**Kick-off: four-wheel mobile robot platform**

Developers of inspection and delivery robots want a driving base that they can bolt their own equipment to. We expect to sell 150 a year.

**What it must do**
- Carry 80 kg, centred, on the M5 slot nuts (slot 6) that customers already use. Leave 600 mm of free mounting length, at most 500 mm above the floor.
- Weigh 100 kg without payload.
- Be at most 750 mm wide, for doors. Turn round inside a 1.4 m circle and move straight sideways, without scrubbing finished floors.
- Reach 1.6 m/s, climb 1 in 5 ramps, and keep every wheel loaded on floors 10 mm out of flat. The system is 48 V, with 1,000 W of drive power.
- Let the chosen scanner (85 mm across, 67 mm high) look level over a payload 250 mm high.
- Stop without help from software: within 0.6 m from top speed on the level. Hold on the ramp without power. If it touches someone at 0.2 m/s, it stops before a hard part reaches them.
- Supply payloads with 48, 24, 19 and 12 V, 8 A each.
- Drive for three hours on a charge. One person changes the battery without tools, with the payload in place.
- Keep a drink spilled on top away from the electrics. Use is indoors.

**What it must fit**
Our charging dock exists. It has two sprung contacts, 10 mm across, 140 mm apart and 180 mm above the floor, giving 5 A. Allow a total error of 40 mm sideways and 8 mm in height, load included.

**Money and means**
Parts and labour: €9,000 each. Tooling for the whole product: €20,000. We are a sheet-metal and machining shop. Our tumbler takes nothing over 300 mm, and there are no hours for deburring by hand.

# The design

**What the floor and the ramp ask for**

I expect about 110 kg empty, so I size for 190 kg laden. A 1 in 5 ramp pulls back with 190 × 9.81 × sin 11.3° = 365 N. Rolling resistance at 2 % adds 37 N. That is 402 N, or 10 N m at each of four 200 mm wheels. A laden wheel carries 466 N. For a hard bump I take six times that, 2.8 kN.

**Sideways without scrubbing**

Skid steering cannot move sideways, and it drags its tyres in every turn. Roller wheels can, but they put small rollers on sills and finished floors. I steer and drive each wheel. Spinning on the spot then needs atan(735/460) = 58° of steering, and moving sideways needs 90°. I allow 120° each way, with a hard stop at 125°.

The steering axis passes through the tyre's middle. Offset by 75 mm, a peak drive force of 300 N would kick the steering with 22.5 N m. With a track of 460 mm, a wheel turned sideways reaches 330 mm from the centreline, just inside the 332 mm of the shell.

**A motor inside each wheel**

A gearmotor beside the wheel would have to swing with it under the body. A 250 W outer-rotor motor fits inside the 130 mm rim and gives 13 N m rated, 30 peak. Four give 520 N against the 402 N needed. At 180 rpm the robot does 1.9 m/s.

We buy the stator and magnets. The steel rotor ring and the aluminium covers are turned here. The axle is 42CrMo4, 20 mm thick with a 7.5 mm bore. In the hard bump it sees 2.8 kN × 57.5 mm = 161 N m at the slider's face, about 210 MPa. Spring-applied brakes of 20 N m sit behind the wheels and hold 800 N without power.

**Springing that ignores motor torque**

On a rigid frame, a floor 10 mm out of flat leaves a wheel hanging. A swinging arm must be short to turn with the wheel. At 80 mm, the peak torque puts 30/0.08 = 375 N on its end, more than the spring's 222 N at ride height.

So each wheel slides straight up on two 20 mm rods, which take the torque themselves. The spring gives 37 N/mm. The payload takes 5.3 mm of travel and the floor 2.5 mm at each wheel, just short of the 8 mm where the buffers meet. At 18 mm the slider lands on solid bosses, with the tyre still 7 mm under the carrier. There the rods bend with 2.8 kN × 75 mm, shared by two: 134 MPa.

**Steering gear under a low deck**

Turning a stopped, laden tyre takes about 466 N × 0.8 × 20 mm = 7.5 N m. A 0.32 N m servo through a 50 to 1 reducer gives 14 N m rated. Standing upright on the reducer, the 84 mm servo would end at 460 mm, above the payload rails. It lies flat on a right-angle reducer instead.

That reducer is hollow, so the wheel's cable goes up through the steering shaft and round a flat slack loop. Two 6006 bearings take the wheel's forces. In a sideways skid with all the weight on two wheels, each pushes with 932 N × 0.8 = 746 N at the floor. The lower bearing then sees 746 × 299.5/31 = 7.2 kN, against a static rating of about 8 kN.

**A steel frame that costs kilograms**

The frame is 22 pieces of 25 × 25 × 2 steel tube, sawn, drilled and welded. Half the payload at the middle of one main beam gives 392 N × 735 mm/4 = 72 N m, or 61 MPa. Aluminium tube of this size would save about 7 kg, but beside a weld common 6063 tube yields near 65 MPa, which leaves nothing for bumps. Screws go into rivet nuts, since a 2 mm wall holds too little thread.

**Skin within the tooling money**

An injection mould for a body a metre long would exceed the €20,000 alone. The shell is vacuum-formed ABS, 3 mm, its band leaning 3° to leave the tool. Its bosses are printed in ABS and bonded in.

The deck, hatch and lower covers are laser-cut aluminium. In steel the deck would weigh 8 kg in place of 2.7. Most outer sheets are too long for the tumbler, so a chamfer pass on the router or mill breaks their edges. Inside, the trays, battery tub, bulkheads and deck ledge are too long as well. They need the same pass, which isn't planned yet. The rails are an aluminium extrusion, and the tyres come from a two-plate mould.

The rails' M5 screws have low cap heads, which pass the slot's lips through 9 mm holes. Countersunk heads would need 11.5 mm, and a slot nut centred under such a hole would keep only about a third of its bearing on the lips, so a payload could work loose. Under 9 mm it keeps three quarters. Even if only the 5.5 mm of each lip beside the hole counts, a lip yields at 170 MPa × 8.2 mm³/2.3 mm = 0.6 kN. A nut then holds 1.2 kN, and four hold 4.8 kN, six times the payload's weight. Midway between two screws, one nut bends the rail with 1.2 kN × 212 mm/4 = 64 N m, or 82 MPa.

**Power, stopping and docking**

A 48 V, 24 Ah lithium iron phosphate battery lies low between the wheels. With everything at its rating it gives 62 A, against 72 A allowed. Four dual-axis drivers, one for each corner, run the hub motors and the steering servos. Three converters and a fused 48 V line feed the outlets, whose plugs differ for each voltage.

Two stop buttons cut the drives' contactor and close the brakes in hardware. A safety edge across the front does the same. At 0.2 m/s it uses 3 mm to switch, 8 mm while the brakes close and 5 mm braking: 16 mm of the 20 mm before the shell. At the rear, two copper plates of 100 × 30 mm meet the dock.

**Building it and getting back in**

The frame is welded and coated, then takes the dock, bumper, battery bay and trays. Steering heads, carriers and hubs are built on the bench and go in from below and from the side. Covers, shell, deck, rails and mast follow.

A wheel comes off by two plugs, four screws and a nut. The battery slides out at the left door after two latches, two thumb screws and its plugs.

**Check against the brief**

- Payload 80 kg: met at rest. The main beam carries it at 61 MPa, against a yield of 235 MPa for S235, and four slot nuts hold 4.8 kN. The frame's stress in a hard bump, with the robot's own weight, must still be worked out. Whether the nuts stay tight on the move is to be tested.
- Mounting: met. Slot 6 rails at 450 mm, 672 mm free behind the mast.
- Mass 100 kg: missed, estimated at 109 kg. I keep the steel frame for its welds. Aluminium tube would still leave 102 kg, so I ask the buyer: is 109 kg acceptable, plus the further safety edges?
- Width: met, 664 mm over the shell, and about 686 mm with the wheels steered to 120°, where the motors' leads swing out beyond it. The further edges make it 664 + 2 × 36 = 736 mm, which leaves their mounts 7 mm a side.
- Turning circle: met, 1.18 m over the bumper's corners, and 1.21 m with edges round the shell's corners. Sideways travel: met. Marks on the floor: to be tested, since a wheel steered at a standstill still twists on its contact patch.
- Speed: met, 1.9 m/s. Ramp: met, 520 N for 402 N.
- 48 V and 1,000 W: met, four motors of 250 W.
- Floor 10 mm out of flat: met by calculation. On the empty robot, 2.5 mm × 37 N/mm takes 93 N off a spring that carries 222 N.
- Scanner: met. Its window starts 290 mm above the rails.
- Stop from top speed: 337 J/800 N = 0.42 m, plus 0.08 m while the brakes close; to be tested. Holding on the ramp: met, 800 N for 365 N.
- Touch at 0.2 m/s: to be tested at the front, missed elsewhere. The edge is 520 mm long, so the shell's corners, sides and rear rely on the scanner. Edges on the same stop circuit must cover these too, clear of wheels, doors and dock. Above the doors they can't be set back under the shell as at the front, so they stand out their full 36 mm.
- Outlets: met for current, 10 A each. No fan cools the converters under the shell, so their temperature at 8 A has to be worked out.
- Three hours: to be tested. The budget is 1,152 Wh/3 = 384 W, of which brakes, computer, scanner, fans and contactor take about 176 W. The other 208 W must drive the robot and feed the payload. All outlets at 8 A would take 824 W, so I ask the buyer what the payload draws in those hours.
- Battery change: no tools needed; time and handling to be tested.
- Dock: met for its errors, with 5 mm to spare sideways and 2 mm in height. Whether its contacts still reach the plates, 19 + 36 = 55 mm in from the new rear edge's face, must be checked. The payload's 5.3 mm of travel is part of the 8 mm, so the floor and the dock may add only 2.7 mm.
- Spills: to be tested. The hatch has a seal and the socket well a drain, but I claim no IP number. The slots in the shell's sides have only filter foam behind them, with the light boards below, so they need a gutter first.
- €9,000 and €20,000: not costed; parts, labour and tools must be priced before release. The formed shell, welded tube and laser-cut sheet serve them.

Other trade-offs remain. The hatch to the electronics lies under the payload. The outlets stay live after an emergency stop, so a payload that isn't on the stop loop keeps moving. A contactor in the stop circuit must cut them too, and with them the payload's computer. How it closes on the payloads' capacitors without welding, and where it and its leads find room on the tray, has to be worked out. With every motor at its peak the battery gives about 115 A, above the main switch's 100 A, so the drivers are set to cut the motors back to the motors' rated current after 5 s. The battery bears 120 A for 10 s.

The model that follows lacks the further edges, the gutter and the outlets' contactor. Next:

1. Before its release: work out the frame's stress in a hard bump and the converters' temperature, price the robot, fit and test the edges, the gutter and the outlets' contactor, and test on the move whether the slot nuts stay tight.
2. Meanwhile: settle the weight and the payload's power with the buyer.

design.py (build123d, millimetres) builds the pieces and their assembly, and ends with product, the parts list, where each made piece names the folder of its shop programs. Its other words: bodies: what moves as one, the first standing still; joins: how the copies of a body hold; joints: a tree, each at 0 in the pose drawn; stops: copies that meet at the end of a range; couples: gears, screws, belts and cables; rolls: how it runs on the floor; springs: their two ends; cables: drawn only; order: each copy with the way it comes from, and how far; show: about six seconds of the product at work; along: threaded on before the wire is fixed; bends: pressed aside as the other moves; carries: the load of its use; yearly: how many are made in a year; spec: the ratings, loads, sizes and flows of such a product; drives: what moves each axis; tools: tool points with their payload; tolerances: datums, sizes and fits that matter, by piece. Part 1 of 4:

FILE: design.py
"""Four-wheel steered mobile platform, 48 V. The mast end (-x) is the front; -y is the left side."""

import math
from functools import cache
from typing import NamedTuple

from build123d import *


# ---- Layout
WHEELBASE, TRACK = 735, 460
TYRE_D, TYRE_W = 200, 56
AXLE_Z = TYRE_D / 2
CORNERS = {"front left": (-1, -1), "front right": (-1, 1), "rear left": (1, -1), "rear right": (1, 1)}
SIDES = {"left": -1, "right": 1}
STEER_RANGE, STEER_STOP, STEER_RATIO = 120, 125, 50

# ---- Shell
SHELL_L, SHELL_W, SHELL_R, SHELL_T = 1018, 664, 102, 3
SHELL_Z, CREASE_Z, SHELL_TOP = 275, 355, 432
SHOULDER_IN, RIDGE_R = 53, 6
BAND_DRAFT = 3  # the band leans in to leave its mould
RECESS_Z, RECESS_FLARE, RECESS_SPREAD = 341, 50, 41  # foot of the floor; lean of its walls; spread of its edges
SIDE_RECESS, FRONT_RECESS = 282, 210  # widths at the foot
TROUGH_W, TROUGH = 7, [(-138, 81), (-109, 55.5), (109, 55.5), (138, 81)]  # from the light's middle, along and up
TROUGH_DEEP = 38  # from the band, through the recess floor
LIGHT_Z = 316
LIGHT_SLOTS = [(0, 152, 8), (90, 13, 7), (106, 6, 5), (119.5, 5, 4)]  # from the middle, length, height
SHELL_WINDOW = (850, 500, 30)  # under the deck
STOP_Y, SWITCH_Y, INLET_Y, CONTROLS_UP = 140, 55, -25, 42  # on the rear shoulder, from its crease: they stay inside the shell's outline
BOSS_X, BOSS_Y, BOSS_W, BOSS_H = 330, 316, 40, 20
DIFFUSER_L, DIFFUSER_H, DIFFUSER_T = 284, 24, 8
LIGHT_POCKET, LIGHT_SCREW_X, LIGHT_PLAY = (254, 14, 5), 135, 0.6
MAT_T = 5  # foam behind the slots: a filter in the shoulders, closed-cell under the deck

# ---- Deck and rails
DECK_T, DECK_IN = 3, 1
DECK_TOP = SHELL_TOP + DECK_T
RAIL_L, RAIL_W, RAIL_H, RAIL_Y = 800, 30, 15, 143
RAIL_SLOT, RAIL_LIP, RAIL_ROOM, RAIL_DEEP = 6.2, 3, 13, 9  # groove for slot 6 nuts, M5
RAIL_PITCH, RAIL_ACCESS, RAIL_SEAT = 106, 9, 2.3  # the screws' heads go down through the lips, and bear at this height in the rail
RAIL_HEAD = (8.5, 3.5, 3)  # DIN 7984, M5: head, height, key. A countersunk head would take more of the lips from the slot nuts
RAIL_SCREWS = [k * RAIL_PITCH for k in (-3.5, -1.5, -0.5, 0.5, 1.5, 3.5)]
RAIL_TOP = DECK_TOP + RAIL_H
VENT_Y, VENT_OUT, VENT_W, VENT_LEAN = 185, 229, 10, 15
VENT_FIRST, VENT_PITCH, VENT_MIDDLE, VENT_WIDE, VENT_END = 203, 25, 109, (340, 208), 402
HATCH_X, PORT_X, HATCH_W, HATCH_GAP = (-248, 185), (217, 308), 250, 1
HATCH_MIDDLE, PORT_MIDDLE = sum(HATCH_X) / 2, sum(PORT_X) / 2
LEDGE, LEDGE_LAND, LEDGE_Z = (800, 312), 16, SHELL_TOP - DECK_T  # one frame between the deck and the top beams, under both lids' edges
PORT_WINDOW_W = 190
HATCH_SEAL = (1.5, 1)  # closed-cell foam, free and squeezed
PULL_AT, PULL_D, PULL_DEEP = (175, -80), 30, 14  # the hatch's finger pull, behind the left rail
PORT_NOTCH = (40, 56)  # behind the left rail: a finger lifts the cover there, and the payload's leads leave
PORT_MAGNET, PORT_MAGNET_Y = (5, 3), 60

# ---- Covers under the shell. Their cut edges are broken 0.3 before coating, as are those of the doors, the deck, the hatch and the mast's hood.
COVER_T, COVER_R, COVER_SEAM = 1.5, 1.5, 0.5
SIDE_Y, END_X, CUT_CORNER = 306, 495, 76  # the frame's outer faces, and the 45 degree corner between them
BAY_Z, ARCH_Z, COVER_TOP = 141, 240, 297
DOOR_FOOT, DOOR_TOP, DOOR_SPREAD, DOOR_GAP = 154, 272, 19.5, 5
COVER_FOOT, ARCH_X = 249, 297
COVER_SCREW_Z, COVER_SCREW_X, END_SCREW_Y = 287, (235, 310, 385), (60, 170)  # behind the shell
STAY_X, STAY_Y, STAY_W, STAY_D, STAY_Z, STAY_T = 487, 100, 100, 19, 146, 3
# The safety edge spans both tyres, and stands 20 before the shell and 32 before any steel. From a creep of 0.2 m/s the robot stops in 16 of that:
# 3 to switch, 8 while the brakes close, 5 braking. The lidar slows it to that creep near whatever stands in its way.
BUMPER, BUMPER_Z, BUMPER_CARRIER = (36, 520, 20), 167, 7
BUMPER_BAR = (6, 410, BUMPER[2])  # welded across the stays, behind the edge's carrier
BUMPER_SCREW_Y, BUMPER_OUTLET, BUMPER_LEAD_HOLE = (25, 185), (7, 12), 8  # its lead leaves through the bar, into a stay's channel
LATCH_X, LATCH_Z, LATCH_PLATE, LATCH_PIVOT = 129, 188, (25, 77, 2.5), 17
DOOR_PIN, DOOR_PIN_D, DOOR_PIN_HOLE, DOOR_PIN_FLANGE = (170, 250), 6, 7, (7.5, 1)
DOOR_SEAL, DOOR_SEAL_W = (3, 2), 6  # foam, free and squeezed: it takes up the coats and presses the cams
DOCK, DOCK_X = (20, 300, 129), 480
DOCK_STAY_Z, DOCK_SCREW_Z, DOCK_COUNTERBORE = (165, 297), (210, 255), (10, 6)
CONTACT, CONTACT_Y, CONTACT_Z = (100, 30, 5), 70, 180  # charging plates; the dock's own contacts are sprung
CONTACT_SLEEVE = (4.3, 7, DOCK[0] - CONTACT[2], 0.2)  # brass, chamfered, through the block: each screw clamps its lug on metal

# ---- Mast
MAST_X, MAST_L, MAST_W, MAST_TOP, MAST_R, MAST_T = -336, 127, 430, 671, 30, 2
MAST_LID_T, MAST_BASE_T, MAST_PLAY = 3, 8, (0.3, 0.8)
MAST_FOOT_X, MAST_SCREW_Y, MAST_WINDOW = (-50, 50), 110, (80, 130, 10)
MAST_LEAD, MAST_LEAD_SLOT = (0, 100), (28, 11)  # too narrow for a finger
NECK_X, NECK_L, NECK_W, NECK_H, NECK_CUT = 2.5, 100, 104, 54, 15
NECK_WALL, NECK_ROOF, NECK_SCREW = 3, 5, (34, 42)
LIDAR_X, LIDAR_D, LIDAR_BASE, LIDAR_WINDOW, LIDAR_CAP, LIDAR_PCD = 2, 85, 15, 39, 13, 64
GRILLE, GRILLE_AT, GRILLE_SLOTS, GRILLE_PITCH = (66, 72, 8), (16.5, 509), 8, 7
FAN_S, FAN_T, FAN_P, FAN_BORE, FAN_HUB, GRILLE_BOSS = 60, 15, 50, 57, 29, 7.5  # 60 mm fan
AERIAL_AT, AERIAL_H, AERIAL_L, AERIAL_D = (-25, 108), 27, 66, 8
COMPUTER, COMPUTER_Y, COMPUTER_FEET = (96, 150, 55), -20, (30, 83)
MAST_STOP_AT = (25, 170)  # the front stop button, on the lid behind the neck

# ---- Frame and bay
TUBE, TUBE_WALL, TUBE_R = 25, 2, 4
RIVET_NUT, RIVET_NECK = (7, 9, 11), (5.6, 4.5)  # M5: hole, head, length as set; bore and length of its neck
FRAME_CLEAR = 6.5  # for M5, in what is screwed to the welded frame
FRAME_Z = 274
FRAME_TOP = FRAME_Z + TUBE
SIDE_BEAM_L, END_BEAM_L = 820, 430
BAY_X, BAY_T = 245, 2
CROSS_X = BAY_X + TUBE / 2
POST_X = (-340, 0, 340)
OUTRIGGER_L = SIDE_Y - TUBE - RAIL_Y - TUBE / 2
OUTRIGGER_Y = RAIL_Y + TUBE / 2 + OUTRIGGER_L / 2
PLATE_T, PLATE_IN_Y, PLATE_NOTCH, PLATE_GAP = 5, 120, (464, 151), 0.5  # the corner plates roof the wheel arches
TUB_FLANGE, CLIP_X = 19, 290
TAB_T, TAB_W, TAB_L, TAB_OUT = 4, 40, 38, 8
TUB_SCREW_Y, TRAY_SCREW_Y, TRAY_END_Y, WING_SCREW_Y = 60, 113, 92, 47
BULKHEAD_Y, SILL_Z, OPENING_X, OPENING_TOP = SIDE_Y - DOOR_SEAL[1], 157, 146, 266
BATTERY, BATTERY_PLAY = (270, 420, 100), 0.5
BATTERY_FOOT_T, BATTERY_FOOT_Y, BATTERY_TONGUE = 3, 228, 6  # its foot has two holes at the left door, and a tongue at the far end
SLIDE, SLIDE_LIP, SLIDE_SCREW_Y = (22, 602, 15), 8, (-270, -90, 90, 270)
SLIDE_RAMP, SLIDE_FLARE = (10, 2), (24, 6)  # length and fall of the ramps; length and spread of the lip's ends
SLIDE_X = (BATTERY[0] - SLIDE[0]) / 2 + BATTERY_PLAY
BATTERY_STOP, BATTERY_STOP_WASHER, SLIDE_INSERT = (28, 15), (6.4, 18, 1.6), (7, 12)

# ---- Electrics
TRAY_T, TRAY_L, TRAY_W = 2, 986, 256
TRAY_TOP = FRAME_TOP + TRAY_T
WING_L, WING_W = 540, 120
DRIVER, DRIVER_X, DRIVER_SCREW = (150, 97, 31), 100, 70
CONVERTER, CONVERTER_SCREW = (98, 74, 32), 43
CONVERTER_AT = {"chassis": (-320, -60), 12: (-190, 80), 19: (-85, 80), 24: (20, 80)}
CONTACTOR, CONTACTOR_AT, CONTACTOR_SCREW = (68, 40, 50), (185, -102), 28
FUSE, FUSE_AT, FUSE_SCREW, FUSE_STUD = (84, 26, 24), (150, 95), 36, 20
CHARGE_FUSE, CHARGE_FUSE_AT, CHARGE_FUSE_SCREW, CHARGE_FUSE_STUD = (60, 22, 20), (115, 55), 25, 12
BOARD_T, STANDOFF_H = 1.6, 10
POWER_BOARD, POWER_AT = (210, 130), (25, -55)
CONTROL_BOARD, CONTROL_AT, BOARD_EDGE = (120, 80), (-160, -65), 5
BAY_LEAD, BAY_DATA_LEAD, END_LEAD_X, GROMMET_HOLE = (185, 25), (-185, 10), 425, 20
PORT_TOP, PORT_L, PORT_W, PORT_FOOT = 342, 200, 52, 25  # 85 from the sockets' nuts to the cover: a plug takes 56, and the bend of an 8 mm lead 28
WELL, WELL_WALL, WELL_RIM_Z = (71, 200), 2, LEDGE_Z - 1
DRAIN_AT, DRAIN, DRAIN_HOSE = (27, -62), (6, 9, 12), 11  # bore, outside and length of its spigot
PORT_SOCKETS, SIGNAL_Y, SIGNAL_SCREW = {48: -78, 24: -46, 19: -14, 12: 18}, 62, 12.5
SIGNAL_FRAME, SIGNAL_BACK, SIGNAL_WALL = (19, 38, 7), 11, 1.5  # the DE-9's sealing frame, its depth, and the floor between that frame and the jack posts
SIGNAL_CUT_OUT, SIGNAL_POST_HOLE = (11.4, 21.8, 3.35, 10), 3.1  # D-sub size E, rear mounting, 20.5 x 11.4: height, length to its sharp corners, their radius, lean of its ends
JACK_POST, JACK_THREAD = (4.75, 4.8, 6.35), (2.84, 0.635)  # across flats, height, length of its stud; 4-40 UNC
PORT_WAYS = {48: 2, 24: 3, 19: 4, 12: 5}  # no plug fits another voltage's socket
SOCKET_D, SOCKET_HOLE, SOCKET_FRONT, SOCKET_BACK, SOCKET_NUT = 21, 21.3, 13, 13.5, (25, 3)  # SP21

# ---- Hub motor: z runs outboard from the tyre's middle
RIM_D, RIM_IN, RIM_OUT, RIM_KEY = 130, -27, 26, (16, 1.5)
TYRE_HOLES, TYRE_RINGS = 40, [(76.5, 6), (88.5, 7)]  # radius, diameter
TYRE_SHOULDER, TYRE_CROWN, TREAD_GROOVE = 82, 12, (3, 2.5)
MAGNET_D, MAGNET_BORE, POLES = 114, 108, 30
STATOR_D, STACK, TEETH, END_TURN = 107, (-21, 15), 27, 4.5
STEP_D, STEP_Z = 84, 20.5
HUB_BEARING, INNER_BEARING_Z, OUTER_BEARING_Z = (20, 42, 12), -31, 20.5  # 6004
WAVE_GAP, WAVE_SQUEEZE = 1.5, 0.2  # the outer bearing slides on the axle, and a wave washer takes up the end play
HUB_SEAL, SEAL_SLEEVE = (25, 35, 7), (20, 25, 26.5)  # the axle's nut clamps slider, sleeve and inner bearing against a shoulder
INNER_PCD, OUTER_PCD, HUB_SCREWS = 122, 100, 6
CAP_FLAT, CAP_TOP, CAP_GROOVES = 31, 44, [(26, 42, 1.5), (8, 44.4, 1)]  # radius, height and size of the ring grooves
AXLE_BORE, AXLE_WIDE_BORE, STATOR_SEAT, COLLAR_Z, AXLE_END = 7.5, (9, -10), 25, (4, 7), 35.5
HUB_CABLE, CABLE_SEAL = 6.5, (10, 8)
LEAD_SLOT, ENCODER, ENCODER_MAGNET = (-7, 20), (14, 5), (6, 3)
AXLE_KEY = (6, 6, 18, 3.5)  # DIN 6885: width, height, length, depth in the shaft
# Four brakes of 20 N m give 800 N, 1.8 times what pulls the laden robot, 190 kg, down 14 degrees. From full speed it stops in 1 m there, and in 0.4 m on the level.
BRAKE_D, BRAKE_Z, BRAKE_SCREW = 125, -34, (14, 24)
BRAKE_STEP = (112, -35.5)  # its cover steps in, clear of the hub's screws
BRAKE_DISC, BRAKE_SQUARE = (108, -40.5, -37), (44, 54, 5)  # the disc rides on a square of the inner cover: across flats, across corners, length

# ---- Carrier and suspension: x along, y inboard from the tyre's middle, z up
# The wheel slides straight up on two rods, which take its torque. Their bushes are 97 apart and run in grease between wipers: a tenth of the wheel's load is left as friction, and damps it.
SLIDER_Y, SLIDER_L, SLIDER_T, SLIDER_Z, SLIDER_EDGE = SEAL_SLEEVE[2] - INNER_BEARING_Z, 107, 35, (60, 180), 5
AXLE_GRIP, NUT_POCKET = 22, 36
GUIDE_X, GUIDE_Y = 36, SLIDER_Y + SLIDER_T / 2
CARRIER_Z, CARRIER_T, CARRIER_R, CARRIER_EDGE = 225, 12, 33, 19
ROD_D, ROD_L, ROD_THREAD = 20, 175, 25
ROD_BOSS, ROD_SOCKET, ROD_PRESS = (35, 27), 30, 0.03  # each rod is pressed 1.5 diameters deep into a boss of the carrier, which takes its bending
ROD_BOSS_Z = CARRIER_Z - ROD_BOSS[1]
ROD_END = ROD_BOSS_Z + ROD_SOCKET - ROD_L
BUSH, WIPER = (ROD_D, 23, 15), (ROD_D, 26, 4)  # bore, outside, length
BUFFER, DROOP_RING, ROD_WASHER = (22, 34, 10), (ROD_D - 0.5, 30, 3), (10.5, 30, 2.5)
SPRING_D, SPRING_WIRE, SPRING_COILS, SPRING_FREE, SPRING_L = 34, 5, 7, 82, 76  # 37 N/mm
SPRING_Z, SPRING_SLOT = CARRIER_Z - SPRING_L, SPRING_D + 3
# The buffers meet after 8 of bump. After 18, at 2.8 kN or six times the laden wheel's load, the slider lands on the bosses, with the tyre still 7 under the carrier.
DROOP, BUMP = SLIDER_Z[0] - ROD_END - DROOP_RING[2], ROD_BOSS_Z - SLIDER_Z[1]
JUNCTION, JUNCTION_Y, JUNCTION_SCREW = (34, 22, 18), 44, (5, 5)  # the wheel's plugs, under the carrier plate
CABLE_GROOVE, JUNCTION_TAIL = (8, 37), (7.5, 24)  # the cable lies sunk in the carrier: width and depth, and the middle of its end; the moulded tail that holds it there, and its tip
MOTOR_PLUG, BRAKE_PLUG, PLUG_NOSE = (12, 13, 26), (8, 10, 20), 7  # thread, diameter, length: the axle's nut passes over the motor's plug

# ---- Steering
FLANGE_Z = CARRIER_Z + CARRIER_T
FLANGE_D, FLANGE_T, FLANGE_PCD, SPIGOT_D, SPIGOT_L = 60, 8, 47, 30, 3
STEER_BEARING, LOWER_BEARING_Z, UPPER_BEARING_Z = (30, 55, 13), 262, 293  # 6006
STEER_FLOAT = 0.4  # the lower bearing alone sets the shaft's height: the upper one, the reducer's output and the stop disc have this much room
STEER_SEAL = (35, 55, 7)
HOUSING_Z, HOUSING_TOP, HOUSING_D, HOUSING_FLANGE, HOUSING_PCD = 253, 314, 76, (104, 10), 90
REDUCER_S, REDUCER_H, REDUCER_PCD, REDUCER_NOSE, REDUCER_BORE = 72, 62, 66, 66, 20
REDUCER_TOP = HOUSING_TOP + REDUCER_H
SERVO_S, SERVO_L, SERVO_PILOT, SERVO_PCD, SERVO_SHAFT, SERVO_KEY = 60, 84, 50, 70, (14, 28), 5  # 60 mm servo flange
DISC_Z, DISC_T, DISC_R, STOP_R = REDUCER_TOP + 2, 6, 21, 28
DISC_TOP = DISC_Z + DISC_T
SHAFT_BORE, SHAFT_WIDE_BORE, SHAFT_TOP = 10, (12, 305), DISC_TOP + 5
STEER_KEY, STEER_KEY_Z = (6, 6, 28, 3.5), 350

# ---- Standard parts
PITCH = {3: 0.5, 4: 0.7, 5: 0.8, 6: 1, 10: 1.5}
CLEAR = {3: 3.4, 4: 4.5, 5: 5.5, 6: 6.6, 10: 11}
CAP_HEAD = {3: (5.5, 2.5), 4: (7, 3), 5: (8.5, 4), 6: (10, 5)}  # ISO 4762: head, key
BUTTON_HEAD = {3: (5.7, 1.65, 2), 4: (7.6, 2.2, 2.5), 5: (9.5, 2.75, 3), 10: (17.5, 5.5, 6)}  # ISO 7380: head, height, key
SUNK_HEAD = {3: (6.72, 2), 4: (8.96, 2.5), 5: (11.2, 3), 6: (13.44, 4), 10: (22.4, 6)}  # ISO 10642: head, key
CLINCH = {3: (4.2, 6.3, 1.5), 4: (5.4, 7.9, 2)}  # shank, body, height
BEARING_SPLIT = {HUB_BEARING: 27, STEER_BEARING: 38}  # the inner ring's shoulder
BALL_ROW = 5
LOCK_WASHER = (17, 30.7, 3.4)
P_CLIP_D = 6  # diameter of the cable, pipe or hose that it holds
P_CLIP_W = 12  # width of the steel band
P_CLIP_T = 0.8  # thickness of the band
P_CLIP_LINER = 1.5  # thickness of the rubber under the band
P_CLIP_BEND = 1.5  # inner radius of the upper leg's bend
P_CLIP_HOLE = 5.3  # screw hole
P_CLIP_HX = 11.5  # from the bundle's axis to the screw
P_CLIP_END = 17.5  # from the bundle's axis to the legs' end
P_CLIP_RUN = 4.0  # straight rubber on the lower leg
P_CLIP_ARC = 275  # how far the rubber goes round the loop
P_CLIP_WIDE = 14.4  # width over the rubber
CLIP_AXIS, CLIP_LEGS = P_CLIP_D / 2 + P_CLIP_LINER + P_CLIP_T, 2 * P_CLIP_T + 0.2
PLAY, LEAD_IN = 0.04, 0.5
HUB_SEAT, STEER_SEAT, STEER_SLIP_SEAT = HUB_BEARING[1] - 0.02, STEER_BEARING[1] - 0.02, STEER_BEARING[1] + 0.02  # N7, N7 and H7
HUB_FIT, STEER_FIT, STEER_SLIP_FIT = (-0.033, -0.008), (-0.039, -0.009), (0, 0.03)  # their limits to ISO 286
AXLE_SEAT, SHAFT_SEAT = HUB_BEARING[0] - 0.01, STEER_BEARING[0] + 0.01  # ground to g6 and k6

UP, DOWN = (Align.CENTER, Align.CENTER, Align.MIN), (Align.CENTER, Align.CENTER, Align.MAX)
X, Y, Z = Vector(1, 0, 0), Vector(0, 1, 0), Vector(0, 0, 1)
BOTH = (-1, 1)


# ======================================================================== Features that many pieces share


class Drilled(NamedTuple):
    """A hole from `at`, along `way`. A tapped one has its thread's diameter as far as `thread`, and the core's beyond."""
    at: Vector
    way: Vector
    d: float
    depth: float
    thread: float = 0
    reamed: bool = False
    sink: float = 0
    blind: bool = False


def clear(at, way, size, depth, sink=0):
    return Drilled(Vector(at), way, CLEAR[size], depth, sink=sink)


def tapped(at, way, size, depth, blind=False):
    return Drilled(Vector(at), way, size, depth + (3 * PITCH[size] if blind else 0), thread=depth, blind=blind)


def reamed(at, way, d, depth, **more):
    return Drilled(Vector(at), way, d, depth, reamed=True, **more)


def drill(holes):
    for hole in holes:
        with Locations(Plane(hole.at, z_dir=hole.way)):
            Cylinder(hole.d / 2, hole.thread or hole.depth, align=UP, mode=Mode.SUBTRACT)
            if 0 < hole.thread < hole.depth:
                Cylinder((hole.d - PITCH[hole.d]) / 2, hole.depth, align=UP, mode=Mode.SUBTRACT)
            if hole.sink:
                Cone(hole.sink / 2, 0, hole.sink / 2, align=UP, mode=Mode.SUBTRACT)


def lead_in(d, mouths):
    """Chamfers a bore at each mouth: a point, and the way into the piece."""
    with Locations(*[Plane(at, z_dir=way) for at, way in mouths]):
        Cone(d / 2 + LEAD_IN, d / 2 - LEAD_IN, 2 * LEAD_IN, align=UP, mode=Mode.SUBTRACT)


def tan(degrees):
    return math.tan(math.radians(degrees))


def ring_of(diameter, count, start=0, z=0):
    turns = [math.radians(start + 360 * k / count) for k in range(count)]
    return [Vector(diameter / 2 * math.cos(a), diameter / 2 * math.sin(a), z) for a in turns]


def four(x, y):
    return [(i * x, j * y) for i in BOTH for j in BOTH]


def outline(points):
    """A face through corners (x, y), or (x, y, radius) where they are rounded."""
    area = sum(a[0] * b[1] - b[0] * a[1] for a, b in zip(points, [*points[1:], points[0]]))
    with BuildSketch() as face:
        Polygon(*[p[:2] for p in (points if area > 0 else points[::-1])], align=None)
        for x, y, radius in (p for p in points if len(p) == 3):
            fillet(face.vertices().sort_by_distance((x, y, 0))[0], radius)
    return face.sketch


def strip(points, t, r):
    """The section of bent sheet that lies to the left of a line of corners; r is the inner bend radius."""
    line = [Vector(p) for p in points]
    ways = [(b - a).normalized() for a, b in zip(line, line[1:])]
    right, left = [], []
    for point, before, after in zip(line, [ways[0], *ways], [*ways, ways[-1]]):
        other = point + Z.cross(before + after) * (t / (1 + before.dot(after)))
        turn = before.cross(after).Z
        outer, inner = ((), ()) if before is after else ((r + t,), (r,))
        right.append((point.X, point.Y, *(outer if turn > 0 else inner)))
        left.append((other.X, other.Y, *(inner if turn > 0 else outer)))
    return outline(right + left[::-1])


def chamfered(steps):
    """Corners (diameter, z), or (diameter, z, chamfer), as points (radius, z)."""
    line, points = [Vector(s[0] / 2, s[1]) for s in steps], []
    for k, step in enumerate(steps):
        if len(step) == 2:
            points.append(line[k])
        else:
            points += [line[k] + (line[n % len(line)] - line[k]).normalized() * step[2] for n in (k - 1, k + 1)]
    return [(p.X, p.Y) for p in points]


def drill_point(wide, narrow, way):
    """Where a wide bore, (diameter, z), runs on `way` into a narrow one."""
    return [wide, (narrow, wide[1] + way * (wide[0] - narrow) / 2 * tan(20))]


def turned(steps):
    """The half section of a round piece, to revolve about z."""
    return Plane.XZ * outline(chamfered(steps))


def sleeve(bore, outside, z0, z1, edge=0):
    corner = (edge,) if edge else ()
    return turned([(bore, z0), (outside, z0, *corner), (outside, z1, *corner), (bore, z1)])


# ======================================================================== Shell

BAND_IN = (CREASE_Z - SHELL_Z) * tan(BAND_DRAFT)
SHOULDER_LEAN = math.degrees(math.atan2(SHOULDER_IN - BAND_IN, SHELL_TOP - CREASE_Z))


def wall_plane(turn, z, lean):
    """A plane through the band at height z: x along the wall, y up it, z outward. turn: 0 left, 90 rear, 180 right, 270 front."""
    half = (SHELL_L if turn % 180 else SHELL_W) / 2 - (z - SHELL_Z) * tan(BAND_DRAFT)
    return Plane(Rot(0, 0, turn) * Pos(0, -half, z) * Rot(90 - lean, 0, 0))


RECESSES = [(0, SIDE_RECESS), (180, SIDE_RECESS), (270, FRONT_RECESS)]
SIDE_BANDS = [wall_plane(turn, LIGHT_Z, BAND_DRAFT) for turn in (0, 180)]
SIDE_FLOORS = [wall_plane(turn, RECESS_Z, SHOULDER_LEAN) for turn in (0, 180)]


def rear_shoulder(y):
    return wall_plane(90, CREASE_Z, SHOULDER_LEAN).location * Pos(y, CONTROLS_UP, 0)


def ridges(solid):
    """Its convex edges above the rim."""
    rims = [(face, set(face.edges())) for face in solid.faces()]
    for edge in solid.edges().filter_by_position(Axis.Z, SHELL_Z + 1, SHELL_TOP + 1):
        a, b = (face.normal_at(edge @ 0.5) for face, rim in rims if edge in rim)
        if a.get_angle(b) > 1 and not solid.is_inside(edge @ 0.5 + (a - b) * 0.2):
            yield edge


@cache
def shell_body(inset):
    """The shell as a solid, `inset` under its outer face."""
    band, shoulder = inset / math.cos(math.radians(BAND_DRAFT)), inset / math.cos(math.radians(SHOULDER_LEAN))
    crease = CREASE_Z - (shoulder - band) / (tan(SHOULDER_LEAN) - tan(BAND_DRAFT))
    with BuildPart() as body:
        with BuildSketch(Plane.XY.offset(SHELL_Z)):
            RectangleRounded(SHELL_L - 2 * band, SHELL_W - 2 * band, SHELL_R - band)
        extrude(amount=crease - SHELL_Z, taper=BAND_DRAFT)
        extrude(body.faces().sort_by(Axis.Z)[-1], amount=SHELL_TOP - inset - crease, taper=SHOULDER_LEAN)
        for turn, foot in RECESSES:
            grow = (12 * tan(RECESS_FLARE) + inset * tan((90 - RECESS_FLARE) / 2)) / math.cos(math.radians(RECESS_SPREAD))
            edge = [(foot / 2 + grow + v * tan(RECESS_SPREAD), v) for v in (-40, 160)]
            with BuildSketch(wall_plane(turn, RECESS_Z, SHOULDER_LEAN).offset(12 - inset)):
                add(outline([*edge, *[(-u, v) for u, v in edge[::-1]]]))
            extrude(amount=-12, taper=RECESS_FLARE, mode=Mode.SUBTRACT)
        fillet(list(ridges(body.solid())), RIDGE_R - inset)
    return body.part


def light_slots(play=0):
    with BuildSketch() as slots:
        for middle, length, height in LIGHT_SLOTS:
            with Locations(*{(-middle, 0), (middle, 0)}):
                SlotOverall(length - play, height - play)
    return slots.sketch


def trough():
    with BuildSketch() as slot:
        for a, b in zip(TROUGH, TROUGH[1:]):
            SlotCenterPoint((Vector(a) + Vector(b)) / 2, b, TROUGH_W)  # round ends
    return slot.sketch


STOP_HOLE = 16.2
REAR_HOLES = [(STOP_Y, STOP_HOLE), (SWITCH_Y, 22.3), (INLET_Y, SOCKET_HOLE)]  # 16 and 22 mm controls, and an SP21 socket


def make_shell():
    with BuildPart() as shell:
        add(shell_body(0))
        add(shell_body(SHELL_T), mode=Mode.SUBTRACT)
        with BuildSketch(Plane.XY.offset(SHELL_TOP)):
            RectangleRounded(*SHELL_WINDOW)
        extrude(amount=-SHELL_T, mode=Mode.SUBTRACT)
        with BuildSketch(*[band.offset(1) for band in SIDE_BANDS]):
            add([trough(), light_slots()])
        extrude(amount=-1 - TROUGH_DEEP, mode=Mode.SUBTRACT)
        for y, d in REAR_HOLES:
            with Locations(rear_shoulder(y)):
                Cylinder(d / 2, 4 * SHELL_T, mode=Mode.SUBTRACT)
    return shell.part


def make_shell_boss():
    """Bonded inside the band while the shell stands on the frame, which sets its height; the origin is the insert's mouth."""
    wall = SHELL_W / 2 - SHELL_T - BOSS_Y - (FRAME_TOP + TAB_T - SHELL_Z) * tan(BAND_DRAFT)
    with BuildPart() as boss:
        with BuildSketch(Plane.YZ):
            add(outline([(-8, 0), (wall, 0), (wall - BOSS_H * tan(BAND_DRAFT), BOSS_H), (0, BOSS_H), (-8, BOSS_H - 8)]))
        extrude(amount=BOSS_W / 2, both=True)
        Cylinder(3, 13, align=UP, mode=Mode.SUBTRACT)  # M5 heat-set insert
    return boss.part


def diffuser_holes():
    return [tapped((side * LIGHT_SCREW_X, 0, -DIFFUSER_T), Z, 3, DIFFUSER_T) for side in BOTH]


def make_diffuser():
    """Bonded inside the band, with its strokes standing in the slots."""
    with BuildPart() as diffuser:
        Box(DIFFUSER_L, DIFFUSER_H, DIFFUSER_T, align=DOWN)
        extrude(light_slots(LIGHT_PLAY), amount=SHELL_T)
        with BuildSketch(Plane.XY.offset(-DIFFUSER_T)):
            RectangleRounded(*LIGHT_POCKET[:2], 4.5)
        extrude(amount=LIGHT_POCKET[2], mode=Mode.SUBTRACT)
        drill(diffuser_holes())
    return diffuser.part


def make_shoulder_mat():
    with BuildPart() as mat:
        with BuildSketch():
            add(outline([(-125, 22, 5), (125, 22, 5), (168, 76, 5), (-168, 76, 5)]))
        extrude(amount=MAT_T)
    return mat.part


# ======================================================================== Deck and rails


def deck_vents():
    """The slots outside the right rail."""
    half, inner = VENT_W / 2, VENT_Y + VENT_W

    def slanted(x, lean):
        return [(x - half, VENT_Y), (x + half, VENT_Y), (x + half + lean, VENT_OUT), (x - half + lean, VENT_OUT)]

    with BuildSketch() as vents:
        for k in range(4):
            add(outline(slanted(VENT_FIRST + k * VENT_PITCH, -VENT_LEAN)))
        last, (wide_x, wide_y) = VENT_FIRST + 3 * VENT_PITCH, VENT_WIDE
        add(outline([(last, VENT_Y), (VENT_END, VENT_Y), (VENT_END, wide_y), (wide_x, wide_y), (wide_x - VENT_W, inner), (last - half, inner)]))
        add(outline([(0, VENT_Y), (VENT_MIDDLE, VENT_Y), (VENT_MIDDLE, inner), (half, inner), (half, VENT_OUT), (0, VENT_OUT)]))
        add(outline(slanted(VENT_MIDDLE, VENT_LEAN)))
        mirror(about=Plane.YZ)
    return vents.sketch


def make_deck():
    inset, notch = SHOULDER_IN + DECK_IN, (CREASE_Z - RECESS_Z) * (tan(SHOULDER_LEAN) - tan(BAND_DRAFT))
    spread = (SHELL_TOP - RECESS_Z) / math.cos(math.radians(SHOULDER_LEAN)) * tan(RECESS_SPREAD)
    with BuildPart() as deck:
        with BuildSketch():
            RectangleRounded(SHELL_L - 2 * inset, SHELL_W - 2 * inset, SHELL_R - inset)
            for turn, foot in RECESSES:  # its edge follows the shell's recesses
                u, v = foot / 2 + spread, inset - (SHELL_L if turn % 180 else SHELL_W) / 2
                add(Rot(0, 0, turn) * outline([(u + 12, v), (u, v + notch), (-u, v + notch), (-u - 12, v)]), mode=Mode.SUBTRACT)
            for turn in (0, 180):
                add(Rot(0, 0, turn) * deck_vents(), mode=Mode.SUBTRACT)
            for x0, x1 in (HATCH_X, PORT_X):
                with Locations(((x0 + x1) / 2, 0)):
                    RectangleRounded(x1 - x0, HATCH_W, 4, mode=Mode.SUBTRACT)
            with Locations(*[(x, side * RAIL_Y) for x in RAIL_SCREWS for side in BOTH]):
                Circle(FRAME_CLEAR / 2, mode=Mode.SUBTRACT)
            with Locations((MAST_X + MAST_LEAD[0], MAST_LEAD[1])):
                Circle(GROMMET_HOLE / 2, mode=Mode.SUBTRACT)  # under the mast
        extrude(amount=DECK_T)
    return deck.part


def make_deck_mat():
    with BuildPart() as mat:
        with BuildSketch():
            RectangleRounded(2 * VENT_END + 20, VENT_OUT - VENT_Y + 20, 5)
        extrude(amount=MAT_T)
    return mat.part


def lid_size(span, inset=HATCH_GAP):
    return span[1] - span[0] - 2 * inset, HATCH_W - 2 * inset


HATCH_SEAT_X, HATCH_SEAT_Y = (size / 2 for size in lid_size(HATCH_X, LEDGE_LAND / 2))
HATCH_SEATS = [*four(HATCH_SEAT_X, HATCH_SEAT_Y), *four(HATCH_SEAT_X / 3, HATCH_SEAT_Y), (-HATCH_SEAT_X, 0), (HATCH_SEAT_X, 0)]
HATCH_SCREWS = [(HATCH_MIDDLE + x, y) for x, y in HATCH_SEATS]
PORT_MAGNETS = [(PORT_MIDDLE + x, y) for x, y in four(lid_size(PORT_X, LEDGE_LAND / 2)[0] / 2, PORT_MAGNET_Y)]


def make_deck_ledge():
    """Spot-welded under the deck on a bead of seam sealer; what runs off it at the port drips into the well."""
    end = LEDGE[0] / 2
    with BuildPart() as ledge:
        with BuildSketch():
            RectangleRounded(*LEDGE, 4)
            for span in (HATCH_X, (-end, HATCH_X[0] - LEDGE_LAND), (PORT_X[1] + LEDGE_LAND, end)):
                with Locations((sum(span) / 2, 0)):
                    RectangleRounded(*lid_size(span, LEDGE_LAND), 4, mode=Mode.SUBTRACT)
            with Locations((PORT_MIDDLE, 0)):
                RectangleRounded(lid_size(PORT_X, LEDGE_LAND)[0], PORT_WINDOW_W, 4, mode=Mode.SUBTRACT)
            with Locations((MAST_X + MAST_LEAD[0], MAST_LEAD[1])):
                Circle(GROMMET_HOLE / 2 + 5, mode=Mode.SUBTRACT)
            for places, d in ((HATCH_SCREWS, CLINCH[3][0]), (PORT_MAGNETS, PORT_MAGNET[0] + 0.2), ([(x, side * RAIL_Y) for x in RAIL_SCREWS for side in BOTH], FRAME_CLEAR)):
                with Locations(*places):
                    Circle(d / 2, mode=Mode.SUBTRACT)
        extrude(amount=DECK_T)
    return ledge.part


def make_hatch_seal():
    with BuildPart() as seal:
        with BuildSketch():
            RectangleRounded(*lid_size(HATCH_X), 3)
            RectangleRounded(*lid_size(HATCH_X, LEDGE_LAND), 4, mode=Mode.SUBTRACT)
            with Locations(*HATCH_SEATS):
                Circle(CLEAR[3] / 2, mode=Mode.SUBTRACT)
        extrude(amount=HATCH_SEAL[0])
    return seal.part


def hatch_holes():
    return [clear((x, y, DECK_T), -Z, 3, DECK_T, sink=SUNK_HEAD[3][0]) for x, y in HATCH_SEATS]


def make_hatch():
    with BuildPart() as hatch:
        with BuildSketch():
            RectangleRounded(*lid_size(HATCH_X), 3)
            with Locations(PULL_AT):
                Circle(PULL_D / 2 + 0.1, mode=Mode.SUBTRACT)
        extrude(amount=DECK_T)
        drill(hatch_holes())
    return hatch.part


def make_hatch_pull():
    """A closed cup with a lip for the fingertip; its flange lies on z = 0."""
    with BuildPart() as pull:
        revolve(turned([(0, -PULL_DEEP), (PULL_D, -PULL_DEEP, 1), (PULL_D, 0), (PULL_D + 6, 0), (PULL_D + 6, 1, 0.6), (PULL_D - 8, 1), (PULL_D - 8, -1), (PULL_D - 2, -1),
                        (PULL_D - 2, 1.5 - PULL_DEEP), (0, 1.5 - PULL_DEEP)]), Axis.Z)
    return pull.part


def make_port_cover():
    """Of steel: four magnets in the ledge hold it, and it lifts out by its notch."""
    with BuildPart() as cover:
        with BuildSketch():
            RectangleRounded(*lid_size(PORT_X), 3)
            with Locations((0, HATCH_GAP - HATCH_W / 2)):
                RectangleRounded(PORT_NOTCH[0], 2 * PORT_NOTCH[1], 10, mode=Mode.SUBTRACT)
        extrude(amount=DECK_T)
    return cover.part


def rail_section():
    """The extrusion's outline and its two voids, as (y, z) corners."""
    lip, floor = RAIL_H - RAIL_LIP, RAIL_H - RAIL_DEEP
    half = [(RAIL_W / 2 - 1, 0), (RAIL_W / 2, 1), (RAIL_W / 2, RAIL_H - 1), (RAIL_W / 2 - 1, RAIL_H), (RAIL_SLOT / 2, RAIL_H), (RAIL_SLOT / 2, lip), (RAIL_ROOM / 2, lip), (RAIL_ROOM / 2, floor)]
    void = [(RAIL_ROOM / 2 + 2.5, 2.5), (RAIL_W / 2 - 2.5, 2.5), (RAIL_W / 2 - 2.5, RAIL_H - 2.5), (RAIL_ROOM / 2 + 2.5, RAIL_H - 2.5)]
    return half + [(-y, z) for y, z in half[::-1]], [void, [(-y, z) for y, z in void[::-1]]]


def rail_holes():
    """The screws' heads lie just under the groove's floor, so that a nut slides from end to end."""
    heads = [Drilled(Vector(x, 0, RAIL_H), -Z, RAIL_ACCESS, RAIL_H - RAIL_SEAT, blind=True) for x in RAIL_SCREWS]
    return heads + [clear((x, 0, RAIL_SEAT), -Z, 5, RAIL_SEAT) for x in RAIL_SCREWS]


def make_rail():
    edge, voids = rail_section()
    with BuildPart() as rail:
        with BuildSketch(Plane.YZ):
            add(outline(edge))
            for void in voids:
                add(outline(void), mode=Mode.SUBTRACT)
        extrude(amount=RAIL_L / 2, both=True)
        drill(rail_holes())
    return rail.part


# ======================================================================== Covers, doors and dock


def door_edge(z):
    return DOOR_FOOT + (z - BAY_Z) * tan(DOOR_SPREAD)


def corner_cover(onward=(), end_screws=()):
    """A cover for the corner at +x, +y; a rear one runs on across the end."""
    with BuildPart() as cover:
        with BuildSketch(Plane.XY.offset(BAY_Z)):
            add(strip([(DOOR_FOOT, SIDE_Y), (END_X - CUT_CORNER, SIDE_Y), (END_X, SIDE_Y - CUT_CORNER), *onward], COVER_T, COVER_R))
        extrude(amount=COVER_TOP - BAY_Z)
        with BuildSketch(Plane.XZ.offset(-SIDE_Y)):
            add(outline([(0, BAY_Z), (door_edge(BAY_Z) + DOOR_GAP, BAY_Z), (door_edge(COVER_TOP) + DOOR_GAP, COVER_TOP), (0, COVER_TOP)]))
            add(outline([(COVER_FOOT, BAY_Z), (END_X, BAY_Z), (END_X, ARCH_Z), (ARCH_X, ARCH_Z, 8)]))
            with Locations(*[(x, COVER_SCREW_Z) for x in COVER_SCREW_X]):
                Circle(FRAME_CLEAR / 2)
        extrude(amount=20, both=True, mode=Mode.SUBTRACT)
        with Locations((END_X, SIDE_Y / 2, ARCH_Z)):
            Box(2 * CUT_CORNER, SIDE_Y + 10, ARCH_Z, align=DOWN, mode=Mode.SUBTRACT)
        drill([Drilled(Vector(END_X, y, COVER_SCREW_Z), X, FRAME_CLEAR, COVER_T) for y in end_screws])
    return cover.part


def make_front_cover_left():
    return corner_cover()


def make_front_cover_right():
    return mirror(make_front_cover_left(), Plane.XZ)


def make_rear_cover_right():
    return corner_cover([(END_X, COVER_SEAM)], END_SCREW_Y)


def make_rear_cover_left():
    return mirror(make_rear_cover_right(), Plane.XZ)


def make_apron():
    """It closes the front between the covers, and is built toward +x like them"""
    with BuildPart() as apron:
        with BuildSketch(Plane.YZ.offset(END_X)):
            with Locations((0, (ARCH_Z + COVER_TOP) / 2)):
                RectangleRounded(2 * (SIDE_Y - CUT_CORNER - COVER_SEAM), COVER_TOP - ARCH_Z, 1)
            with Locations(*[(side * y, COVER_SCREW_Z) for y in END_SCREW_Y for side in BOTH]):
                Circle(FRAME_CLEAR / 2, mode=Mode.SUBTRACT)
        extrude(amount=COVER_T)
    return apron.part


BUMPER_SCREWS = [Y * (side * y) for y in BUMPER_SCREW_Y for side in BOTH]
BUMPER_THREADS = [(at, X, 4, BUMPER_CARRIER) for at in BUMPER_SCREWS]


def make_bumper():
    """Hollow rubber safety edge with a contact strip in its nose, which looks toward +x. Its aluminium carrier stands upright on x = 0, and has four slot nuts"""
    deep, long, high = BUMPER
    with BuildPart() as bumper:
        Box(deep, long, high, align=(Align.MIN, Align.CENTER, Align.CENTER))
        fillet(bumper.edges().filter_by(Axis.Y).group_by(Axis.X)[-1], 8)
        with BuildSketch(Plane.XZ):  # the seam between carrier and rubber
            with Locations(*[(BUMPER_CARRIER, side * high / 2) for side in BOTH]):
                Rectangle(1, 1.6)
        extrude(amount=long / 2, both=True, mode=Mode.SUBTRACT)
        with Locations(Plane(Y * STAY_Y, z_dir=-X)):
            Cylinder(BUMPER_OUTLET[0] / 2, BUMPER_OUTLET[1], align=UP)
        drill([Drilled(*thread) for thread in BUMPER_THREADS])
    return bumper.part


def make_door():
    """Its inner face lies on y = 0 and it looks toward -y."""
    foot = BAY_Z - 1
    with BuildPart() as door:
        with BuildSketch(Plane.YZ):
            add(strip([(12, foot), (0, foot), (0, DOOR_TOP)], COVER_T, COVER_R))
        extrude(amount=door_edge(DOOR_TOP), both=True)
        with BuildSketch(Plane.XZ):
            for side in BOTH:
                add(outline([(side * x, z) for x, z in [(DOOR_FOOT, 0), (DOOR_FOOT, BAY_Z + 1), (door_edge(DOOR_TOP), DOOR_TOP), (END_X, DOOR_TOP), (END_X, 0)]]))
                for z, d in ((LATCH_Z + LATCH_PIVOT, 16.2), (LATCH_Z - LATCH_PIVOT, 6.2)):
                    with Locations((side * LATCH_X, z)):
                        Circle(d / 2)
        extrude(amount=20, both=True, mode=Mode.SUBTRACT)
    return door.part


def make_latch_body():
    """The origin is on the door's face, at the spindle."""
    wide, long, thick = LATCH_PLATE
    with BuildPart() as body:
        with BuildSketch():
            with Locations((0, -LATCH_PIVOT)):
                SlotOverall(long, wide, rotation=90)
        extrude(amount=thick)
        chamfer(body.edges().group_by(Axis.Z)[-1], 1.2)
        Cylinder(8, 10, align=DOWN)
        with Locations((0, -2 * LATCH_PIVOT)):
            Cylinder(3, 4, align=DOWN)  # keeps it from turning
        Cylinder(4.05, 30, mode=Mode.SUBTRACT)
    return body.part


def make_latch_handle():
    with BuildPart() as handle:
        with BuildSketch(Plane.XY.offset(LATCH_PLATE[2])):
            with Locations((0, -20)):
                SlotOverall(58, 16, rotation=90)
        extrude(amount=5)
        fillet(handle.edges().group_by(Axis.Z)[-1], 1.5)
        with Locations((0, -36, LATCH_PLATE[2] + 5)):
            Cylinder(4.5, 2, mode=Mode.SUBTRACT)
            Box(1.2, 5, 6, mode=Mode.SUBTRACT)  # keyhole
        with Locations((0, 0, LATCH_PLATE[2])):
            Cylinder(4, LATCH_PLATE[2] + 10, align=DOWN)
        with Locations((0, 0, -10)):
            Box(5.5, 5.5, 4, align=DOWN)
    return handle.part


def make_latch_cam():
    grip = COVER_T + DOOR_SEAL[1] + BAY_T
    with BuildPart() as cam:
        with BuildSketch(Plane.XZ):
            add(strip([(27, -grip), (13, -grip), (13, -10), (-8, -10)], 2, 0.5))
        extrude(amount=7, both=True)
        with BuildSketch(Plane.YZ.offset(15)):  # ramps, which draw the door on to its seal
            for side in BOTH:
                add(outline([(side * 2, -grip), (side * 7, -grip), (side * 7, -grip - 1.5)]))
        extrude(amount=12, mode=Mode.SUBTRACT)
        Box(5.5, 5.5, 40, mode=Mode.SUBTRACT)
    return cam.part


DOCK_SCREWS = [Vector(0, side * CONTACT_Y, z - FRAME_Z) for side in BOTH for z in DOCK_SCREW_Z]


def contact_screw_holes():
    """The block's top lies on z = 0 and its contact face on x = 0; its back bears on a stay behind each contact."""
    return [Drilled(Vector(-DOCK[0], side * CONTACT_Y + k * CONTACT[0] / 3, CONTACT_Z - FRAME_Z), X, CONTACT_SLEEVE[1] + 0.2, CONTACT_SLEEVE[2]) for side in BOTH for k in BOTH]


def dock_holes():
    return contact_screw_holes() + [Drilled(at - X * DOCK[0], X, FRAME_CLEAR, DOCK[0] - DOCK_COUNTERBORE[1]) for at in DOCK_SCREWS]


def dock_counterbores():
    with BuildSketch(Plane.YZ) as bores:
        with Locations(*[(at.Y, at.Z) for at in DOCK_SCREWS]):
            Circle(DOCK_COUNTERBORE[0] / 2)
    return bores.sketch


def dock_pockets():
    with BuildSketch(Plane.YZ) as pockets:
        with Locations(*[(side * CONTACT_Y, CONTACT_Z - FRAME_Z) for side in BOTH]):
            RectangleRounded(CONTACT[0] + 0.6, CONTACT[1] + 0.6, 6.3)
    return pockets.sketch


def make_dock_block():
    with BuildPart() as block:
        Box(*DOCK, align=(Align.MAX, Align.CENTER, Align.MAX))
        extrude(dock_pockets(), amount=-CONTACT[2], mode=Mode.SUBTRACT)
        extrude(dock_counterbores(), amount=-DOCK_COUNTERBORE[1], mode=Mode.SUBTRACT)
        drill(dock_holes())
    return block.part


def contact_holes():
    return [tapped((k * CONTACT[0] / 3, 0, 0), Z, 4, CONTACT[2]) for k in BOTH]


def make_dock_contact():
    with BuildPart() as contact:
        with BuildSketch():
            RectangleRounded(*CONTACT[:2], 6)
        extrude(amount=CONTACT[2])
        drill(contact_holes())
    return contact.part


# ======================================================================== Mast: the origin is the middle of its foot

MAST_H = MAST_TOP - RAIL_TOP
FAN_Z = GRILLE_AT[1] - RAIL_TOP
FAN_SCREWS = four(FAN_P / 2, FAN_P / 2)
NECK_SCREWS = four(*NECK_SCREW)


def mast_plan(inset_x=0, inset_y=0):
    x, y, r = MAST_L / 2 - inset_x, MAST_W / 2 - inset_y, MAST_R - inset_x
    return outline([(x, -y, 1), (x, y, 1), (-x, y, r), (-x, -y, r)])


def mast_base_holes():
    feet = [clear((x, side * RAIL_Y, MAST_BASE_T), -Z, 5, MAST_BASE_T) for x in MAST_FOOT_X for side in BOTH]
    edges = [tapped((i * (MAST_L / 2 - MAST_T), j * MAST_SCREW_Y, MAST_BASE_T / 2), -X * i, 4, 10, blind=True) for i in BOTH for j in BOTH]
    return feet + edges + [tapped((x, COMPUTER_Y + y, MAST_BASE_T), -Z, 4, MAST_BASE_T) for x, y in four(*COMPUTER_FEET)]


def make_mast_base():
    with BuildPart() as base:
        with BuildSketch():
            add(mast_plan(*[MAST_T + play for play in MAST_PLAY]))
            with Locations((0, COMPUTER_Y)):
                RectangleRounded(*MAST_WINDOW, mode=Mode.SUBTRACT)
            with Locations(MAST_LEAD):
                SlotOverall(*MAST_LEAD_SLOT, mode=Mode.SUBTRACT)
        extrude(amount=MAST_BASE_T)
        drill(mast_base_holes())
    return base.part


def make_mast_wall():
    x, y = MAST_L / 2, MAST_W / 2
    with BuildPart() as wall:
        with BuildSketch():
            add(strip([(x, y), (-x, y), (-x, -y), (x, -y)], MAST_T, MAST_R - MAST_T))
        extrude(amount=MAST_H - MAST_LID_T)
        with BuildSketch(Plane.XZ):
            with Locations((GRILLE_AT[0], FAN_Z)):
                Circle(FAN_BORE / 2)
                with Locations(*FAN_SCREWS):
                    Circle(GRILLE_BOSS / 2 + 0.25)
        extrude(amount=MAST_W, both=True, mode=Mode.SUBTRACT)
        drill([clear((-x, side * MAST_SCREW_Y, MAST_BASE_T / 2), X, 4, MAST_T) for side in BOTH])
    return wall.part

def make_mast_back():
    with BuildPart() as back:
        with BuildSketch():
            Rectangle(MAST_W - 2 * MAST_T, MAST_H - MAST_LID_T, align=(Align.CENTER, Align.MIN))
            with Locations(*[(side * MAST_SCREW_Y, MAST_BASE_T / 2) for side in BOTH]):
                Circle(CLEAR[4] / 2, mode=Mode.SUBTRACT)
        extrude(amount=MAST_T)
    return back.part


def make_mast_lid():
    with BuildPart() as lid:
        with BuildSketch():
            add(mast_plan())
            with Locations((NECK_X, 0)):
                Circle(20, mode=Mode.SUBTRACT)
                with Locations(*NECK_SCREWS):
                    Circle(CLEAR[4] / 2, mode=Mode.SUBTRACT)
            with Locations(*[(AERIAL_AT[0], side * AERIAL_AT[1]) for side in BOTH]):
                Circle(3.25, mode=Mode.SUBTRACT)  # SMA bulkhead
            with Locations(MAST_STOP_AT):
                Circle(STOP_HOLE / 2, mode=Mode.SUBTRACT)
        extrude(amount=MAST_LID_T)
    return lid.part


def neck_plan():
    x, y = NECK_L / 2, NECK_W / 2
    return outline([(x, -y, 2), (x, y, 2), (NECK_CUT - x, y), (-x, y - NECK_CUT), (-x, NECK_CUT - y), (NECK_CUT - x, -y)])


def neck_room():
    """Hollowed from below, between four corner posts."""
    x, y, (post_x, post_y) = NECK_L / 2 - NECK_WALL, NECK_W / 2 - NECK_WALL, (NECK_SCREW[0] - 6, NECK_SCREW[1] - 8)
    quarter = [(x, post_y, 9), (post_x, post_y, 4), (post_x, y, 9)]
    return outline([(i * a, j * b, r) for i, j in ((1, 1), (-1, 1), (-1, -1), (1, -1)) for a, b, r in quarter[::i * j]])


def neck_holes():
    roof = [clear(p + Vector(LIDAR_X, 0, NECK_H), -Z, 4, NECK_ROOF) for p in ring_of(LIDAR_PCD, 4)]
    pilot = reamed((LIDAR_X, 0, NECK_H), -Z, 20, NECK_ROOF)
    return [*roof, pilot, *[tapped((x, y, 0), Z, 4, 10, blind=True) for x, y in NECK_SCREWS]]


def make_neck():
    with BuildPart() as neck:
        extrude(neck_plan(), amount=NECK_H)
        extrude(neck_room(), amount=NECK_H - NECK_ROOF, mode=Mode.SUBTRACT)
        drill(neck_holes())
    return neck.part


def make_grille():
    """Louvred cover; its back lies on z = 0."""
    wide, high, thick = GRILLE
    with BuildPart() as grille:
        with BuildSketch():
            RectangleRounded(wide, high, 2)
        extrude(amount=thick)
        chamfer(grille.edges().group_by(Axis.Z)[-1], 1)
        with BuildSketch():
            RectangleRounded(FAN_P - 9, high - 12, 2)
        extrude(amount=thick, mode=Mode.SUBTRACT)
        with BuildSketch(Plane.YZ):  # slats that shed the rain
            with GridLocations(GRILLE_PITCH, 0, GRILLE_SLOTS + 1, 1):
                add(outline([(-2.5, thick), (-0.5, thick), (3.5, 2), (1.5, 2)]))
        extrude(amount=FAN_P / 2, both=True)
        with BuildSketch(Plane.XY.offset(thick)):  # the slats' lines run on to the edges
            with Locations((0, -1.5)), GridLocations(0, GRILLE_PITCH, 1, GRILLE_SLOTS):
                Rectangle(wide, 4)
        extrude(amount=-1.2, mode=Mode.SUBTRACT)
        with Locations(*FAN_SCREWS):
            Cylinder(GRILLE_BOSS / 2, MAST_T - 0.2, align=DOWN)
            Cylinder(1.35, 2 * (thick - 2.2), mode=Mode.SUBTRACT)
    return grille.part


LIDAR_THREADS = [(p, Z, 4, 8) for p in ring_of(LIDAR_PCD, 4)]


def make_lidar_base():
    with BuildPart() as base:
        Cylinder(LIDAR_D / 2, LIDAR_BASE, align=UP)
        Cylinder(10 - PLAY / 2, 3, align=DOWN)  # pilot, with the lead's outlet
        with Locations(Location((LIDAR_D / 2 - 2, 0, LIDAR_BASE / 2), (0, 90, 0))):
            Cylinder(6, 3, align=UP)
        drill([Drilled(*thread) for thread in LIDAR_THREADS])
    return base.part


def make_lidar_plug():
    with BuildPart() as plug:
        revolve(turned([(0, 0), (12, 0), (12, 5, 0.5), (9, 5), (9, 8, 0.5), (0, 8)]), Axis.Z)
    return plug.part


def make_lidar_window():
    with BuildPart() as window:
        Cylinder(LIDAR_D / 2 - 0.3, LIDAR_WINDOW, align=UP)
    return window.part


def make_lidar_cap():
    with BuildPart() as cap:
        Cylinder(LIDAR_D / 2, LIDAR_CAP, align=UP)
        fillet(cap.edges().group_by(Axis.Z)[-1], 3)
        with Locations((0, 0, LIDAR_CAP)), PolarLocations(LIDAR_D / 2 - 12, 18):
            Box(20, 3, 3, mode=Mode.SUBTRACT)  # cooling grooves
    return cap.part


def make_aerial():
    """Hinged stub aerial, folded toward the rear."""
    with BuildPart() as aerial:
        Cylinder(5, 6, align=UP)
        Cylinder(AERIAL_D / 2, AERIAL_H, align=UP)
        Cylinder(3.175, 9, align=DOWN)
        with BuildSketch(Plane.XY.offset(AERIAL_H)):
            with Locations((AERIAL_L / 2 - 2, 0)):
                SlotOverall(AERIAL_L + 6, AERIAL_D + 0.4)
            split(bisect_by=Plane.XZ)
        revolve(axis=Axis((0, 0, AERIAL_H), X))
    return aerial.part


# ======================================================================== Wheel: z runs outboard from the tyre's middle


def make_tyre():
    r, half, (key_w, key_h) = TYRE_D / 2, TYRE_W / 2, RIM_KEY
    with BuildPart() as tyre:
        with BuildSketch(Plane.XZ):
            with BuildLine():
                Polyline((r, TYRE_CROWN), (r, 0), (RIM_D / 2 - key_h, 0), (RIM_D / 2 - key_h, key_w / 2), (RIM_D / 2, key_w / 2), (RIM_D / 2, half - 2), (RIM_D / 2 + 2, half), (TYRE_SHOULDER, half))
                TangentArc((r, TYRE_CROWN), (TYRE_SHOULDER, half), tangent=(-0.12, 1))
            make_face()
            mirror(about=Plane.XZ)
        revolve(axis=Axis.Z)
        with BuildSketch():
            for k, (radius, d) in enumerate(TYRE_RINGS):
                with PolarLocations(radius, TYRE_HOLES, 180 / TYRE_HOLES * (1 - k)):
                    Circle(d / 2)
        extrude(amount=half, both=True, mode=Mode.SUBTRACT)
        for side in BOTH:  # tread: a groove from each shoulder, the two rows staggered
            with BuildSketch(Plane.XY.offset(side * 3)):
                with PolarLocations(r, TYRE_HOLES, 180 / TYRE_HOLES * (1 + side / 2)):
                    Rectangle(2 * TREAD_GROOVE[1], TREAD_GROOVE[0])
            extrude(amount=side * half, mode=Mode.SUBTRACT)
    return tyre.part


RING_D, RING_WIDE, RING_DEEP = 1.5, 2.2, 1.2  # O-ring cord and its groove
WAVE_Z, OUTER_SEAT_END = OUTER_BEARING_Z - WAVE_GAP, OUTER_BEARING_Z + HUB_BEARING[2]
MAGNET_Z = AXLE_END + 2.5
CAP_FACE = [(RIM_D - 1, RIM_OUT), (RIM_D - 1, 28.5), (RIM_D - 2, 29), (118, 29), (112, CAP_FLAT), (90, CAP_FLAT), (82, 38), (55, 41.5), (49, 42.3), (44, CAP_TOP), (0, CAP_TOP)]
CAP_BACK = [(0, MAGNET_Z), (34, MAGNET_Z), (34, OUTER_SEAT_END), (HUB_SEAT, OUTER_SEAT_END), (HUB_SEAT, STEP_Z, 0.5), (STEP_D - PLAY, STEP_Z, 0.5), (STEP_D - PLAY, RIM_OUT)]
CAP_RING_Z = (STEP_Z + RIM_OUT) / 2
MAGNET_POCKET = Drilled(Vector(0, 0, MAGNET_Z), Z, ENCODER_MAGNET[0] + 0.1, ENCODER_MAGNET[1], blind=True)


def outer_cover_holes():
    """Their threads go through the ring's flange, and are sealed with thread sealant."""
    return [clear(p, -Z, 4, CAP_FLAT - RIM_OUT, sink=SUNK_HEAD[4][0]) for p in ring_of(OUTER_PCD, HUB_SCREWS, z=CAP_FLAT)]


def make_outer_cover():
    with BuildPart() as cover:
        revolve(turned(CAP_BACK + CAP_FACE), Axis.Z)
        revolve(sleeve(STEP_D - 2 * RING_DEEP, STEP_D, CAP_RING_Z - RING_WIDE / 2, CAP_RING_Z + RING_WIDE / 2), Axis.Z, mode=Mode.SUBTRACT)
        for radius, z, size in CAP_GROOVES:
            with Locations((0, 0, z)):
                Torus(radius, size, mode=Mode.SUBTRACT)
        drill([MAGNET_POCKET, *outer_cover_holes()])
    return cover.part


SEAL_Z = INNER_BEARING_Z - 1.3 - HUB_SEAL[2]
LID_Z, LID_BOSS_Z, LID_SPIGOT_Z = RIM_IN - 5, SEAL_Z - 1.7, STACK[0] - 0.5
BEARING_END = INNER_BEARING_Z + HUB_BEARING[2]
LID_END, LID_GROOVE = BEARING_END + 5.5, (44.5, BEARING_END + 0.05, BEARING_END + 1.9)  # DIN 472, 42 x 1.75
